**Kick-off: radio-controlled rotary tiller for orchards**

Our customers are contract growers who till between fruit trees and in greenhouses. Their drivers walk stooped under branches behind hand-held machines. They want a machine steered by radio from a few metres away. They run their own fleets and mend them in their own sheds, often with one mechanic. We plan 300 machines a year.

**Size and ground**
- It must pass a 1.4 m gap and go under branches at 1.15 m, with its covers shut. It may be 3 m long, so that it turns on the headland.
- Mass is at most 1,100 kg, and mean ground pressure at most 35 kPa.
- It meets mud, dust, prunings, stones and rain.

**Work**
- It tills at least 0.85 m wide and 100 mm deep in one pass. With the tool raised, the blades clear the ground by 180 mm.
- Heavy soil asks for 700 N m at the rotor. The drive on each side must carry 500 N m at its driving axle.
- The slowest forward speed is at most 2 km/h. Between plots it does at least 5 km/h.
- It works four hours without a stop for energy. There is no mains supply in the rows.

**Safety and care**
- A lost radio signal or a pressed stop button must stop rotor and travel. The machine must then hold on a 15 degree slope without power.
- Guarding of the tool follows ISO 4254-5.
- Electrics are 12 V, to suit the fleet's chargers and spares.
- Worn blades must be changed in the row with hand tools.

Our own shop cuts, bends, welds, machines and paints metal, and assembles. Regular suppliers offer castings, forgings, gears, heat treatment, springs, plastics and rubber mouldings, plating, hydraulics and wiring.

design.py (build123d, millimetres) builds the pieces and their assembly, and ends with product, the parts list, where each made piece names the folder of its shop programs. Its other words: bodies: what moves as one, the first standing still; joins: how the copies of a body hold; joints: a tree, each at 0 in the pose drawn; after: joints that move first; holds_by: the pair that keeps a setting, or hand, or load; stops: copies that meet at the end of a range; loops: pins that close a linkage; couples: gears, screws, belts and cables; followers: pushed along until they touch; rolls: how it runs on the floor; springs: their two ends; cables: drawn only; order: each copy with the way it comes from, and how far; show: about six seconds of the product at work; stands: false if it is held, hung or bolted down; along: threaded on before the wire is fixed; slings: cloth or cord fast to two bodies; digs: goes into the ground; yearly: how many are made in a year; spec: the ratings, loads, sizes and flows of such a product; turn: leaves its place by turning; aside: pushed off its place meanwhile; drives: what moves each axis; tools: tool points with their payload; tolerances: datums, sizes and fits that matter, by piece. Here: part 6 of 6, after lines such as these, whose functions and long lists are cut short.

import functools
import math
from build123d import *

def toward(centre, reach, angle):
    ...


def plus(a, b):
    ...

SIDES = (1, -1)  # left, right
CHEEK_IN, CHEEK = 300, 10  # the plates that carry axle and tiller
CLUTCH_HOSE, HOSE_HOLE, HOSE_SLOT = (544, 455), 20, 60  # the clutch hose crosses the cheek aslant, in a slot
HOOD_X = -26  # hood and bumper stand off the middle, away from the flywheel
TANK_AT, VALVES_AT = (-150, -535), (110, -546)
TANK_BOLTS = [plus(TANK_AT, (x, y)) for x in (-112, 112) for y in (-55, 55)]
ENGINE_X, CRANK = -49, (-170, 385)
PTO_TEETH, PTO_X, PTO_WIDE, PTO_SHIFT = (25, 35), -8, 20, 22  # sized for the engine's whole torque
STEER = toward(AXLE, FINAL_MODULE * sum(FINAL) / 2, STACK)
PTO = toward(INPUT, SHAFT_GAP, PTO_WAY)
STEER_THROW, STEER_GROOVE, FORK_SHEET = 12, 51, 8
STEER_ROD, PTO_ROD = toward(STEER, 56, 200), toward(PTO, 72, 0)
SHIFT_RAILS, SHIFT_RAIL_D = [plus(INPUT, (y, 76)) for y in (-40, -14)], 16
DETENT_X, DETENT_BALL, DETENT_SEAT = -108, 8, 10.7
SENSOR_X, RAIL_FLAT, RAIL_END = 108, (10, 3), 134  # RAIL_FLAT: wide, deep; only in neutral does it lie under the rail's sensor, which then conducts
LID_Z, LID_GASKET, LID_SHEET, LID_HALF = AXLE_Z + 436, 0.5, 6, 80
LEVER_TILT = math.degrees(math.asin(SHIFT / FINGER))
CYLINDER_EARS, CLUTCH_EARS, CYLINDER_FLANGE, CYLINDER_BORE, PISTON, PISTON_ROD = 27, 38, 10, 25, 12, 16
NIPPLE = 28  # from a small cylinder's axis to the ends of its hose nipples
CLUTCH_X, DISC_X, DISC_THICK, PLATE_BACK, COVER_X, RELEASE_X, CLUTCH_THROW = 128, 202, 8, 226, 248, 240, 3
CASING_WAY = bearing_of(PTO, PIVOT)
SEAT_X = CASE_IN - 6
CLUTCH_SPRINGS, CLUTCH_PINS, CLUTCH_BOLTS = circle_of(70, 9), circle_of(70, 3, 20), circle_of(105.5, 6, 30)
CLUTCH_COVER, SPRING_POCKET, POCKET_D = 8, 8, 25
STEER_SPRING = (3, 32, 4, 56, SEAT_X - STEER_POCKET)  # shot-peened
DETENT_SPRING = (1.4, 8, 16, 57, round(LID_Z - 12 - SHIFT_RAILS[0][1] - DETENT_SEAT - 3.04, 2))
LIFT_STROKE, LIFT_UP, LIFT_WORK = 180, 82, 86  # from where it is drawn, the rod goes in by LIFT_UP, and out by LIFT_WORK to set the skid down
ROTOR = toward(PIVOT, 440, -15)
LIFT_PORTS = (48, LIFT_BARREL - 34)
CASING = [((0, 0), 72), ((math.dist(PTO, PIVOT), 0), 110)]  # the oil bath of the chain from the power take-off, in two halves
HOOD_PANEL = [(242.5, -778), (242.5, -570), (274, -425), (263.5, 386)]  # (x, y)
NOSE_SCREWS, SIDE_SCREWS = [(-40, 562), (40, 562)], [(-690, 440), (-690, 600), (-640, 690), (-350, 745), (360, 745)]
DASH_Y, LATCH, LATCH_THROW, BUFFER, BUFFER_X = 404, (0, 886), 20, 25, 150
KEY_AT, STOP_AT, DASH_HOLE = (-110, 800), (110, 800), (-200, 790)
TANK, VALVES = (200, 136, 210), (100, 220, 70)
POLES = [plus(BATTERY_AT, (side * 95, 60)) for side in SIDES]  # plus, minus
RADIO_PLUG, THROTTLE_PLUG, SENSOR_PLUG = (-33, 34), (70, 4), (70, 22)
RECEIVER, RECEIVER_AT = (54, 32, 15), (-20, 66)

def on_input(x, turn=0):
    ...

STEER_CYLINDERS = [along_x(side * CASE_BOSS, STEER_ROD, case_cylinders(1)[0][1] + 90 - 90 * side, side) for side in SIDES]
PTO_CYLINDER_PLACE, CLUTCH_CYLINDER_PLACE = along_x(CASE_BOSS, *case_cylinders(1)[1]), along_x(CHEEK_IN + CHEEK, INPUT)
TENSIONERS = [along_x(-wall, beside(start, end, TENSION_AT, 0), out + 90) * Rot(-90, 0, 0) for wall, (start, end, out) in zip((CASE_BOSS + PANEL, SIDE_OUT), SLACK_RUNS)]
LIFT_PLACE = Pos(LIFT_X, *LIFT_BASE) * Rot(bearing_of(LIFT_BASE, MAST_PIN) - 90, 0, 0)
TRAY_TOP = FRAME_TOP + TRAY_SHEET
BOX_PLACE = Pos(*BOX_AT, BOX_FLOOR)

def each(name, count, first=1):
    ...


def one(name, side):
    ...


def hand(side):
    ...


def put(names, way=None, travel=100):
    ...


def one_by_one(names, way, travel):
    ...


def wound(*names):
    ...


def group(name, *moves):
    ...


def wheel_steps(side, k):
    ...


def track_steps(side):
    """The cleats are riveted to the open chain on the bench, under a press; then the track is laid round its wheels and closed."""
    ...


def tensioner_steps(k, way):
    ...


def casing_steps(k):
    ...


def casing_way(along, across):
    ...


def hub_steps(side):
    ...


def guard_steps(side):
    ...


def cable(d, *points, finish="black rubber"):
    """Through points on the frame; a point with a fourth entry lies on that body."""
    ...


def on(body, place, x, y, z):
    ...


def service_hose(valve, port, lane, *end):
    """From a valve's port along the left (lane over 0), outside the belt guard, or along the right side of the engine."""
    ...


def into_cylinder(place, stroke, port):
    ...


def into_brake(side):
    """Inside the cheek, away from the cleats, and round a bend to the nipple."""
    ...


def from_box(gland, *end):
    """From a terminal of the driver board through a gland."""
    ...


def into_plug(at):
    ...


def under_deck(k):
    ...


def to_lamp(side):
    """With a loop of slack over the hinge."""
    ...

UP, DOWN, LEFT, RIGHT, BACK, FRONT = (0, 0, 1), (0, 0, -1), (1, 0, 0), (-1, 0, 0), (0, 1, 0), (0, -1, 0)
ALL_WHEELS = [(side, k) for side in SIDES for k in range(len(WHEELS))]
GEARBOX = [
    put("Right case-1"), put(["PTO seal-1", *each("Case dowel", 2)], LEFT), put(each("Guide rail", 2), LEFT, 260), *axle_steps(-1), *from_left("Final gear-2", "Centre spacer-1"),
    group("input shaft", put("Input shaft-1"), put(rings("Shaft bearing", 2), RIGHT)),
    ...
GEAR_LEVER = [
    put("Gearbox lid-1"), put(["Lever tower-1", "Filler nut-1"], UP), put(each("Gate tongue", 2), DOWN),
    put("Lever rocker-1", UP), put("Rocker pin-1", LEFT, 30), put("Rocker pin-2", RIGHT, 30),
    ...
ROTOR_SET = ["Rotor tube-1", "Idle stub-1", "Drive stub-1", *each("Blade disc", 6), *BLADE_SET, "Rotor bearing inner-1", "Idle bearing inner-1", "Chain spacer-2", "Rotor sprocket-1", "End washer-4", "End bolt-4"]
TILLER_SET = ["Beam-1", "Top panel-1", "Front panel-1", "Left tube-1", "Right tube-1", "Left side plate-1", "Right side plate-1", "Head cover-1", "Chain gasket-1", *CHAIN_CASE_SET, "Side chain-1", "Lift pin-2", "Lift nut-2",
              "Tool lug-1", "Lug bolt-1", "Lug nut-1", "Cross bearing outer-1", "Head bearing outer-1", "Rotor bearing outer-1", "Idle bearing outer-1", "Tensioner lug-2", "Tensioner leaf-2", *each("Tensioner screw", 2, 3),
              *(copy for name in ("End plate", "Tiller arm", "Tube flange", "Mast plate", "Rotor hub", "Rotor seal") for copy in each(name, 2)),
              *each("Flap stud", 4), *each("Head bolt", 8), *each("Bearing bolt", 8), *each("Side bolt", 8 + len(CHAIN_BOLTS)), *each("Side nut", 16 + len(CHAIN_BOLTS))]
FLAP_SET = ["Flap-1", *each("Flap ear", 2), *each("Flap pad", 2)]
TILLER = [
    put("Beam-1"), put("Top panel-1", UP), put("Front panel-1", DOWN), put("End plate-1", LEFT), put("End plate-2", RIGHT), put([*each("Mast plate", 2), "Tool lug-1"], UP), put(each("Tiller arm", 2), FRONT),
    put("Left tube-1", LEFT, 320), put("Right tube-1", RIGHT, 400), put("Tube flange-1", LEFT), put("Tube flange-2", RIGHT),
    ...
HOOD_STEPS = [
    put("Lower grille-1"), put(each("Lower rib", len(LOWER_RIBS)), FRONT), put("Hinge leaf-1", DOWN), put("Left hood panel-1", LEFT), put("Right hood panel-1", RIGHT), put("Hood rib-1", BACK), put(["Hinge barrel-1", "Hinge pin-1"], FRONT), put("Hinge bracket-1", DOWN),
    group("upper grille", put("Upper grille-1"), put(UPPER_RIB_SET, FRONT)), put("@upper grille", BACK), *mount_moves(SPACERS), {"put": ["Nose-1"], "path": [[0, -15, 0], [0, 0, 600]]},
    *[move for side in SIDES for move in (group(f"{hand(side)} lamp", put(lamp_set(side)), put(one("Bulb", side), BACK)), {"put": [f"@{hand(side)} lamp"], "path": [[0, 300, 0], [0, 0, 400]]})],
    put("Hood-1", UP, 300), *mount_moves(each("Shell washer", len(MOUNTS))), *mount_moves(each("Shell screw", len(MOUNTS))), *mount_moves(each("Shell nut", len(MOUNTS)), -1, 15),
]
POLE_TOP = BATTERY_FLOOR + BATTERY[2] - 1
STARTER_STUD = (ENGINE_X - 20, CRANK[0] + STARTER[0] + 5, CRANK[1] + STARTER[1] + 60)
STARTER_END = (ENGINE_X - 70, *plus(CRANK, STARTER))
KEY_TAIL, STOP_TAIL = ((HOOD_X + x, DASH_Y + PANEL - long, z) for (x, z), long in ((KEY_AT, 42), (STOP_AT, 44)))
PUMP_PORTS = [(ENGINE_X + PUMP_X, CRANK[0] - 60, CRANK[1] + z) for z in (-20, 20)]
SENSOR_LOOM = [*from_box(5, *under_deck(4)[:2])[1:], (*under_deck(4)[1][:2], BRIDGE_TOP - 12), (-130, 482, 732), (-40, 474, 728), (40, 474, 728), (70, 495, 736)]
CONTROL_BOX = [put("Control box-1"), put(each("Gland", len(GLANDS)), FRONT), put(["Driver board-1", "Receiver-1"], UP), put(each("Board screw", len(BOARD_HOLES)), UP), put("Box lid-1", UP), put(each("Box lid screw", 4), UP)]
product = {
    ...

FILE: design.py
    "springs": [
        *[{"copy": one("Steering spring", side), "from": ["steering shaft", [side * SEAT_X, *STEER]], "to": [f"{hand(side)} pinion", [side * (SEAT_X - STEER_SPRING[4]), *STEER]]} for side in SIDES],
        *[{"copy": f"Clutch spring-{k}", "from": ["input shaft", list((on_input(COVER_X) * Pos(*p)).position)], "to": ["pressure plate", list((on_input(PLATE_BACK - SPRING_POCKET) * Pos(*p)).position)]} for k, p in enumerate(CLUTCH_SPRINGS, 1)],
        *[{"copy": f"Detent spring-{k}", "from": ["frame", [DETENT_X, y, LID_Z - 12]], "to": [name, [DETENT_X, y, LID_Z - 12 - DETENT_SPRING[4]]]} for k, name, (y, _) in zip((1, 2), ("low detent", "high detent"), SHIFT_RAILS)],
    ],
    "drives": [
        # Clutch, steering and lift are rated at the accumulator's least 10 MPa, and reach its 13; the power take-off, whose teeth may butt, is held to 1.5.
        {"joint": "clutch", "by": ["Clutch cylinder-1", "Clutch rod-1"], "rated": 6400, "peak": 8300, "speed": 10},
        *[{"joint": f"{hand(side)} steering", "by": [one("Steering cylinder", side), one("Steering rod", side)], "rated": 2900, "peak": 3700, "speed": 250} for side in SIDES],
        {"joint": "pto", "by": ["PTO cylinder-1", "PTO rod-1"], "rated": 430, "peak": 430, "speed": 40},
        {"joint": "crank", "by": ["Engine-1", "Flywheel-1"], "rated": 102, "peak": 115, "speed": 2200 * 6},
        {"joint": "lift", "by": ["Lift cylinder-1", "Lift rod-1"], "rated": 13400, "peak": 17500, "speed": 70},
    ],
    # Rails: 12 V from the battery, which the engine's alternator charges. The starter takes 200 A by its own two leads.
    # A 30 A fuse, the key switch and the stop button in series feed the driver board (20 A fuse), which makes 5 V for its controller and the receiver. A 3 A fuse on it feeds the sensors and the throttle motor.
    # Its low-side drivers, each with a diode across the load: lift up, lift down, clutch, left and right steering, PTO, left and right brake (valve coils, 1.5 A each, valve loom);
    # fuel solenoid (2 A) and starter relay (1 A), with the throttle motor's signal (engine loom); lamps (2 A, lamp loom).
    # Its inputs: both neutral sensors and the PTO cylinder's limit switch (sensor loom), and the pressure switch (two cores of the valve loom, which branch to the sensor plug). It cranks only in neutral with the PTO out, and stops the engine if the pressure fails.
    # Unpowered, the valves feed the clutch and the PTO's out side and drain the brakes. So the stop button or a lost signal stops the engine, opens the clutch and lets the springs set both brakes,
    # To steer, the controller first draws one side's dogs and then drains its brake; it frees that brake again before the dogs drop back.
    # Oil: tank, pump, charging valve, accumulator, sections, return filter. With the accumulator full the pump idles to the tank at 0.4 MPa (90 W). Springs return the clutch and steering cylinders.
    # The lift draws through its priority valve and flow regulator, so brakes, clutch and steering keep their pressure while the tiller moves.
    "cables": [
        cable(10, (*POLES[0], POLE_TOP), (*POLES[0], POLE_TOP + 25), (0, -600, 640), (-60, -470, 610), plus(STARTER_STUD, (-45, 0)) + STARTER_STUD[2:], STARTER_STUD, finish="#c01818 rubber"),
        cable(10, (*POLES[1], POLE_TOP), (*POLES[1], POLE_TOP + 25), (-155, -610, 580), (-155, -470, 580), (-155, -430, 510), (STARTER_END[0] - 25, *STARTER_END[1:]), STARTER_END),
        cable(5, (*POLES[0], POLE_TOP), (POLES[0][0] - 10, POLES[0][1], POLE_TOP + 40), (-190, -500, 700), (-205, -300, 720), (-200, 250, 740), (KEY_TAIL[0], KEY_TAIL[1] - 35, KEY_TAIL[2]), KEY_TAIL, finish="#c01818 rubber"),
        cable(5, KEY_TAIL, (KEY_TAIL[0] + 15, KEY_TAIL[1] - 25, KEY_TAIL[2] + 8), (STOP_TAIL[0] - 15, STOP_TAIL[1] - 25, STOP_TAIL[2] + 8), STOP_TAIL, finish="#c01818 rubber"),
        cable(5, *from_box(0, *((HOOD_X + DASH_HOLE[0], DASH_Y + y, DASH_HOLE[1]) for y in (30, -30)), (-150, 325, 820), (STOP_TAIL[0] - 20, STOP_TAIL[1] - 35, 820), STOP_TAIL), finish="#c01818 rubber"),
        cable(5, *from_box(1, *under_deck(2), (-200, -400, 680), (-175, -660, 590), (*POLES[1], POLE_TOP + 25), (*POLES[1], POLE_TOP))),
        cable(9, *from_box(2, *under_deck(3), (-190, -400, 650), (-40, -470, 600), (-10, -500, 450), (VALVES_AT[0] - 94, VALVES_AT[1], TRAY_TOP + 48))),
        cable(7, *from_box(3, *under_deck(1), (-195, 60, 600), (ENGINE_X - 135, CRANK[0] + 160, CRANK[1] + 150), (ENGINE_X - 135, CRANK[0] + 160, CRANK[1] + 110))),
        cable(6, *from_box(4, *under_deck(0), (-205, -400, 665), (-200, -640, 600))),
        cable(6, *SENSOR_LOOM), cable(3, *from_box(5)[:0:-1], *into_plug(SENSOR_PLUG)),
        *[cable(4, SENSOR_LOOM[-1], (SENSOR_X - 25, y, LID_Z + 34), (SENSOR_X - 5, y, LID_Z + 31), (SENSOR_X, y, LID_Z + 18)) for y, _ in SHIFT_RAILS],
        cable(4, SENSOR_LOOM[-1], (100, 570, 730), (150, PTO_ROD[0] - 10, 710), *(on("frame", PTO_CYLINDER_PLACE, -CYLINDER_BORE / 2 - x, 0, 35) for x in (35, 5.5))),
        cable(3, on("frame", BOX_PLACE, RECEIVER_AT[0], RECEIVER_AT[1] - RECEIVER[1] / 2, 12), on("frame", BOX_PLACE, RECEIVER_AT[0], 42, 32), *into_plug(RADIO_PLUG)),
        cable(3, *from_box(3)[:0:-1], *into_plug(THROTTLE_PLUG)),
        cable(3, *from_box(2)[:0:-1], *into_plug(SENSOR_PLUG)),
        to_lamp(1), to_lamp(-1),
        # A wire rope, 400 long, from a tank bolt to a shell screw takes the open hood before the hinge's stop does; without its two eyes
        cable(3, (*TANK_BOLTS[0], TRAY_TOP + 9), (-250, -615, 375), (-245, -660, 395, "hood"), (HOOD_X - HOOD_PANEL[0][0] + 7, *SIDE_SCREWS[0], "hood"), finish="steel"),
        cable(20, (TANK_AT[0] - 44, TANK_AT[1] + TANK[1] / 2 + 15, TRAY_TOP + 110), (-200, -410, 450), (PUMP_PORTS[0][0] - 14, -320, PUMP_PORTS[0][2] + 10), (PUMP_PORTS[0][0], PUMP_PORTS[0][1] - 30, PUMP_PORTS[0][2]), PUMP_PORTS[0]),
        cable(14, PUMP_PORTS[1], (PUMP_PORTS[1][0], PUMP_PORTS[1][1] - 35, PUMP_PORTS[1][2]), (-178, -370, 385), (-120, -435, 368), (-20, -470, 365), (15, VALVES_AT[1] + 42, TRAY_TOP + 20), (VALVES_AT[0] - 66, VALVES_AT[1] + 42, TRAY_TOP + 20)),
        cable(14, (VALVES_AT[0] - 66, VALVES_AT[1] - 14, TRAY_TOP + 20), (0, VALVES_AT[1] - 14, TRAY_TOP + 22), (-25, -560, 450), (-35, -550, 620), (TANK_AT[0] + 45, TANK_AT[1], TRAY_TOP + TANK[2] + 85), (TANK_AT[0] + 45, TANK_AT[1], TRAY_TOP + TANK[2] + 49)),
        *[service_hose(0, port, lane, *way, *(on("lift cylinder", LIFT_PLACE, 0, y, z) for y in (75, 46))) for port, lane, way, z in ((1, -4, [], LIFT_PORTS[0]), (-1, -3, [(-240, 520, 550), (-235, 630, 545)], LIFT_PORTS[1]))],
        service_hose(1, 1, 5, (265, 500, 370), (280, CLUTCH_HOSE[0], CLUTCH_HOSE[1] - 40), (CHEEK_IN + CHEEK, *CLUTCH_HOSE), (CHEEK_IN + 18, CLUTCH_HOSE[0], CLUTCH_HOSE[1] + 21), *(on("frame", CLUTCH_CYLINDER_PLACE, 0, -NIPPLE - y, 6) for y in (28, 12))),
        service_hose(2, 1, 4, (200, 490, 335), *into_cylinder(STEER_CYLINDERS[0], STEER_THROW, 0)),
        service_hose(3, -1, -1, (-220, 450, 450), (-165, 500, 370), *into_cylinder(STEER_CYLINDERS[1], STEER_THROW, 0)),
        *[service_hose(4, port, 2 + k, (240, 560, 330 + 11 * k), (225 - 12 * k, 700, 385), (215 - 12 * k, 780, 480), (175 - 20 * k, 780, 600), *into_cylinder(PTO_CYLINDER_PLACE, PTO_SHIFT, 1 - k)) for k, port in enumerate(SIDES)],
        service_hose(5, 1, 1, (255, 560, 310), *into_brake(1)),
        service_hose(6, -1, -2, (-255, 500, 510), *into_brake(-1)),
    ],
    "order": [
        put("Front member-1"), put(["Left rail-1", "Right rail-1"], BACK), put(each("Rail sleeve", 2), BACK, 600), put("Cross member-1", UP), put("Tray-1", UP), put("Bumper-1", FRONT), put("Bumper deck-1", UP),
        put("Track plate-1", LEFT), put("Track plate-2", RIGHT), put(each("Upper nose rib", 2), UP), put(each("Lower nose rib", 2), DOWN), put(each("Engine bearer", 2), DOWN, 200), put("Engine plate-1", UP, 200),
        put(each("Cheek", 2), UP, 200), put(["Front bridge-1", "Rear bridge-1"], UP), put(each("Lift lug", 2), DOWN),
        put([*each("Post nut", 4), *each("Bridge nut", 7)], UP, 30),
        *[{"put": [one("Idler slider", side)], "path": [[-5 * side, 0, 0], [0, -150, 0]]} for side in SIDES],
        *[move for side in SIDES for move in (group(f"{hand(side)} jack", put(one("Jack bolt", side)), put(one("Jack nut", side), BACK)), put(f"@{hand(side)} jack", FRONT))],
        *[move for w in ALL_WHEELS for move in wheel_steps(*w)],
        group("gearbox", *GEARBOX), put("@gearbox", BACK, 600), *hub_steps(1), *hub_steps(-1),
        put(each("Detent ball", 2), UP), put(each("Detent spring", 2), UP), put([*each("Detent plug", 2), *each("Neutral sensor", 2)], UP),
        put("Lid gasket-1", UP), group("lid", *GEAR_LEVER), put("@lid", UP, 130), put(each("Lid bolt", 6), UP), put("Plug washer-1", UP), put("Oil plug-1", UP),
        *track_steps(1), *track_steps(-1),
        group("tiller", *TILLER), put("@tiller", BACK, 300),
        {"put": ["Pivot bush-1"], "path": [[-70, 0, 0], [0, 30, 400]]}, {"put": ["Pivot bush-2"], "path": [[175, 0, 0], [0, 30, 400]]}, *one_by_one(each("Bush bolt", 4), RIGHT, 30), *one_by_one(each("Bush bolt", 4, 5), LEFT, 30),
        {"put": ["Casing seal-1"], "path": [[45, 0, 0], [0, 30, 400]]}, {"put": ["Large sprocket-1"], "path": [[40, 0, 0], [0, 60, 400]]}, put("End washer-2", LEFT, 20), put("End bolt-2", LEFT, 40),
        put("PTO sprocket-1", RIGHT, 40), put("End washer-1", RIGHT, 20), put("End bolt-1", RIGHT, 40), wound("PTO chain-1"),
        group("lower casing", *casing_steps(2), *tensioner_steps(1, tuple(TENSIONERS[0].z_axis.direction))), {"put": ["@lower casing"], "path": [casing_way(13, -54), casing_way(42, -12), casing_way(290, -26), casing_way(120, -50)]},
        group("upper casing", *casing_steps(1)), {"put": ["@upper casing"], "turn": {"at": [0, *toward(PTO, -CASING[0][1], CASING_WAY)], "axis": [1, 0, 0], "angle": 5},
                                                     "path": [casing_way(-4, 50), casing_way(-80, 8), [-56, 0, 0], casing_way(-140, -34), casing_way(-290, 0), [0, 0, 200]]},
        put(each("Casing pillar", 4), RIGHT, 60), put(each("Casing washer", 4), RIGHT, 20), put(each("Guard bolt", 4), RIGHT, 70),
        {"put": ["Lift cylinder-1", "Lift rod-1"], "path": [[0, 0, -65], [0, -500, 0]]}, *one_by_one(each("Lift pin", 2), LEFT, 90), put(each("Lift nut", 2), RIGHT, 24),
        group("valves", put("Valve stack-1"), put("Accumulator-1", FRONT, 30)), put("@valves", UP, 300), put(each("Valve bolt", 4), DOWN, 30),
        group("engine", put(["Engine-1", "Flywheel-1", "Float rod-1", "Float tip-1"]), put("Engine pulley-1", LEFT), put(each("Pulley bolt", 4), LEFT)), put("@engine", UP, 800),
        put(each("Engine washer", 4), DOWN), put(each("Engine bolt", 4), DOWN), wound(*each("V-belt", 3)),
        group("clutch cylinder", put(["Clutch cylinder-1", "Clutch rod-1"]), put("Draw washer-1", LEFT), put("Draw bolt-1", LEFT), put("Draw collar-1", RIGHT, 40), put("Draw nut-1", RIGHT, 40)),
        put("@clutch cylinder", LEFT), put(each("Cylinder screw", 2, 7), LEFT),  # the endless belts pass while this cylinder is out
        put("Battery tray-1", UP), put(["Oil tank-1", "Battery-1"], UP, 300), *one_by_one(each("Tank bolt", 4), UP, 28), put(each("Tray nut", 4), DOWN, 30), put("Battery strap-1", UP, 300), put(each("Strap bolt", 2), UP, 300), put(each("Strap nut", 2), DOWN),
        *guard_steps(1), *guard_steps(-1),
        group("rear deck", put("Rear deck-1"), put("Deck grommet-1", UP), group("control box", *CONTROL_BOX), put("@control box", UP), put(each("Box bolt", 4), UP), put(each("Box nut", 4), DOWN)),
        {"put": ["@rear deck"], "path": [[0, 0, 25], [0, 450, 0]]}, put(each("Deck bolt", 4, 4), UP, 200),
        group("dash", put("Dash-1"), put("Dash grommet-1", BACK), put(each("Buffer", 2), FRONT), put(each("Buffer nut", 2), BACK), put(["Latch-1", "Latch pin-1"], BACK), put("Latch nut-1", FRONT),
              put(["Key switch-1", "Stop button-1"], BACK), put(["Key nut-1", "Stop nut-1"], FRONT)), put("@dash", UP, 200), put(each("Deck bolt", 3), UP, 20),
        group("hood", *HOOD_STEPS), {"put": ["@hood"], "path": [[0, -2, 4], [0, 0, 700]], "aside": {"Latch pin-1": [0, LATCH_THROW, 0]}}, put(each("Hinge screw", 2), FRONT), put(each("Hinge nut", 2), BACK, 20),
    ],
    "stands": True,
    "slings": [["Gaiter-1", "frame", "gear lever"]],  # a rubber bellows that grips tower and lever, and folds between them
    "digs": [*ROTOR_SET, *TILLER_SET, *FLAP_SET],
    "rolls": {"along": [0, -1, 0], "wheels": [["left sprocket", "Track sprocket-1"]], "driven_by": "left sprocket"},
    "tools": [{"on": "Rotor tube-1", "at": [0, *ROTOR], "payload_kg": 30}],  # soil that clings to the rotor
    "spec": {"size": [1235, 2610, 1005], "grams": 940000, "volts": 12,
             "loads": [{"joint": "rotor", "newton_metres": 700}, {"joint": "left sprocket", "newton_metres": 500}, {"joint": "right sprocket", "newton_metres": 500}]},
    "show": [
        {"light": True, "move": {"crank": 1440, "lift": -LIFT_UP}, "seconds": 1.1, "steady": True},
        {"move": {"crank": 3600, "lift": LIFT_WORK, "flap": 34}, "seconds": 2, "steady": True},
        {"move": {"crank": 6120}, "seconds": 1.9, "steady": True},
        {"move": {"crank": 7920, "lift": 0, "flap": 0}, "seconds": 1.4, "steady": True},
        {"move": {"clutch": CLUTCH_THROW, "pto": -PTO_SHIFT, "left steering": STEER_THROW, "right steering": -STEER_THROW, "gear lever": LEVER_TILT}, "seconds": 0.6},
    ],
}
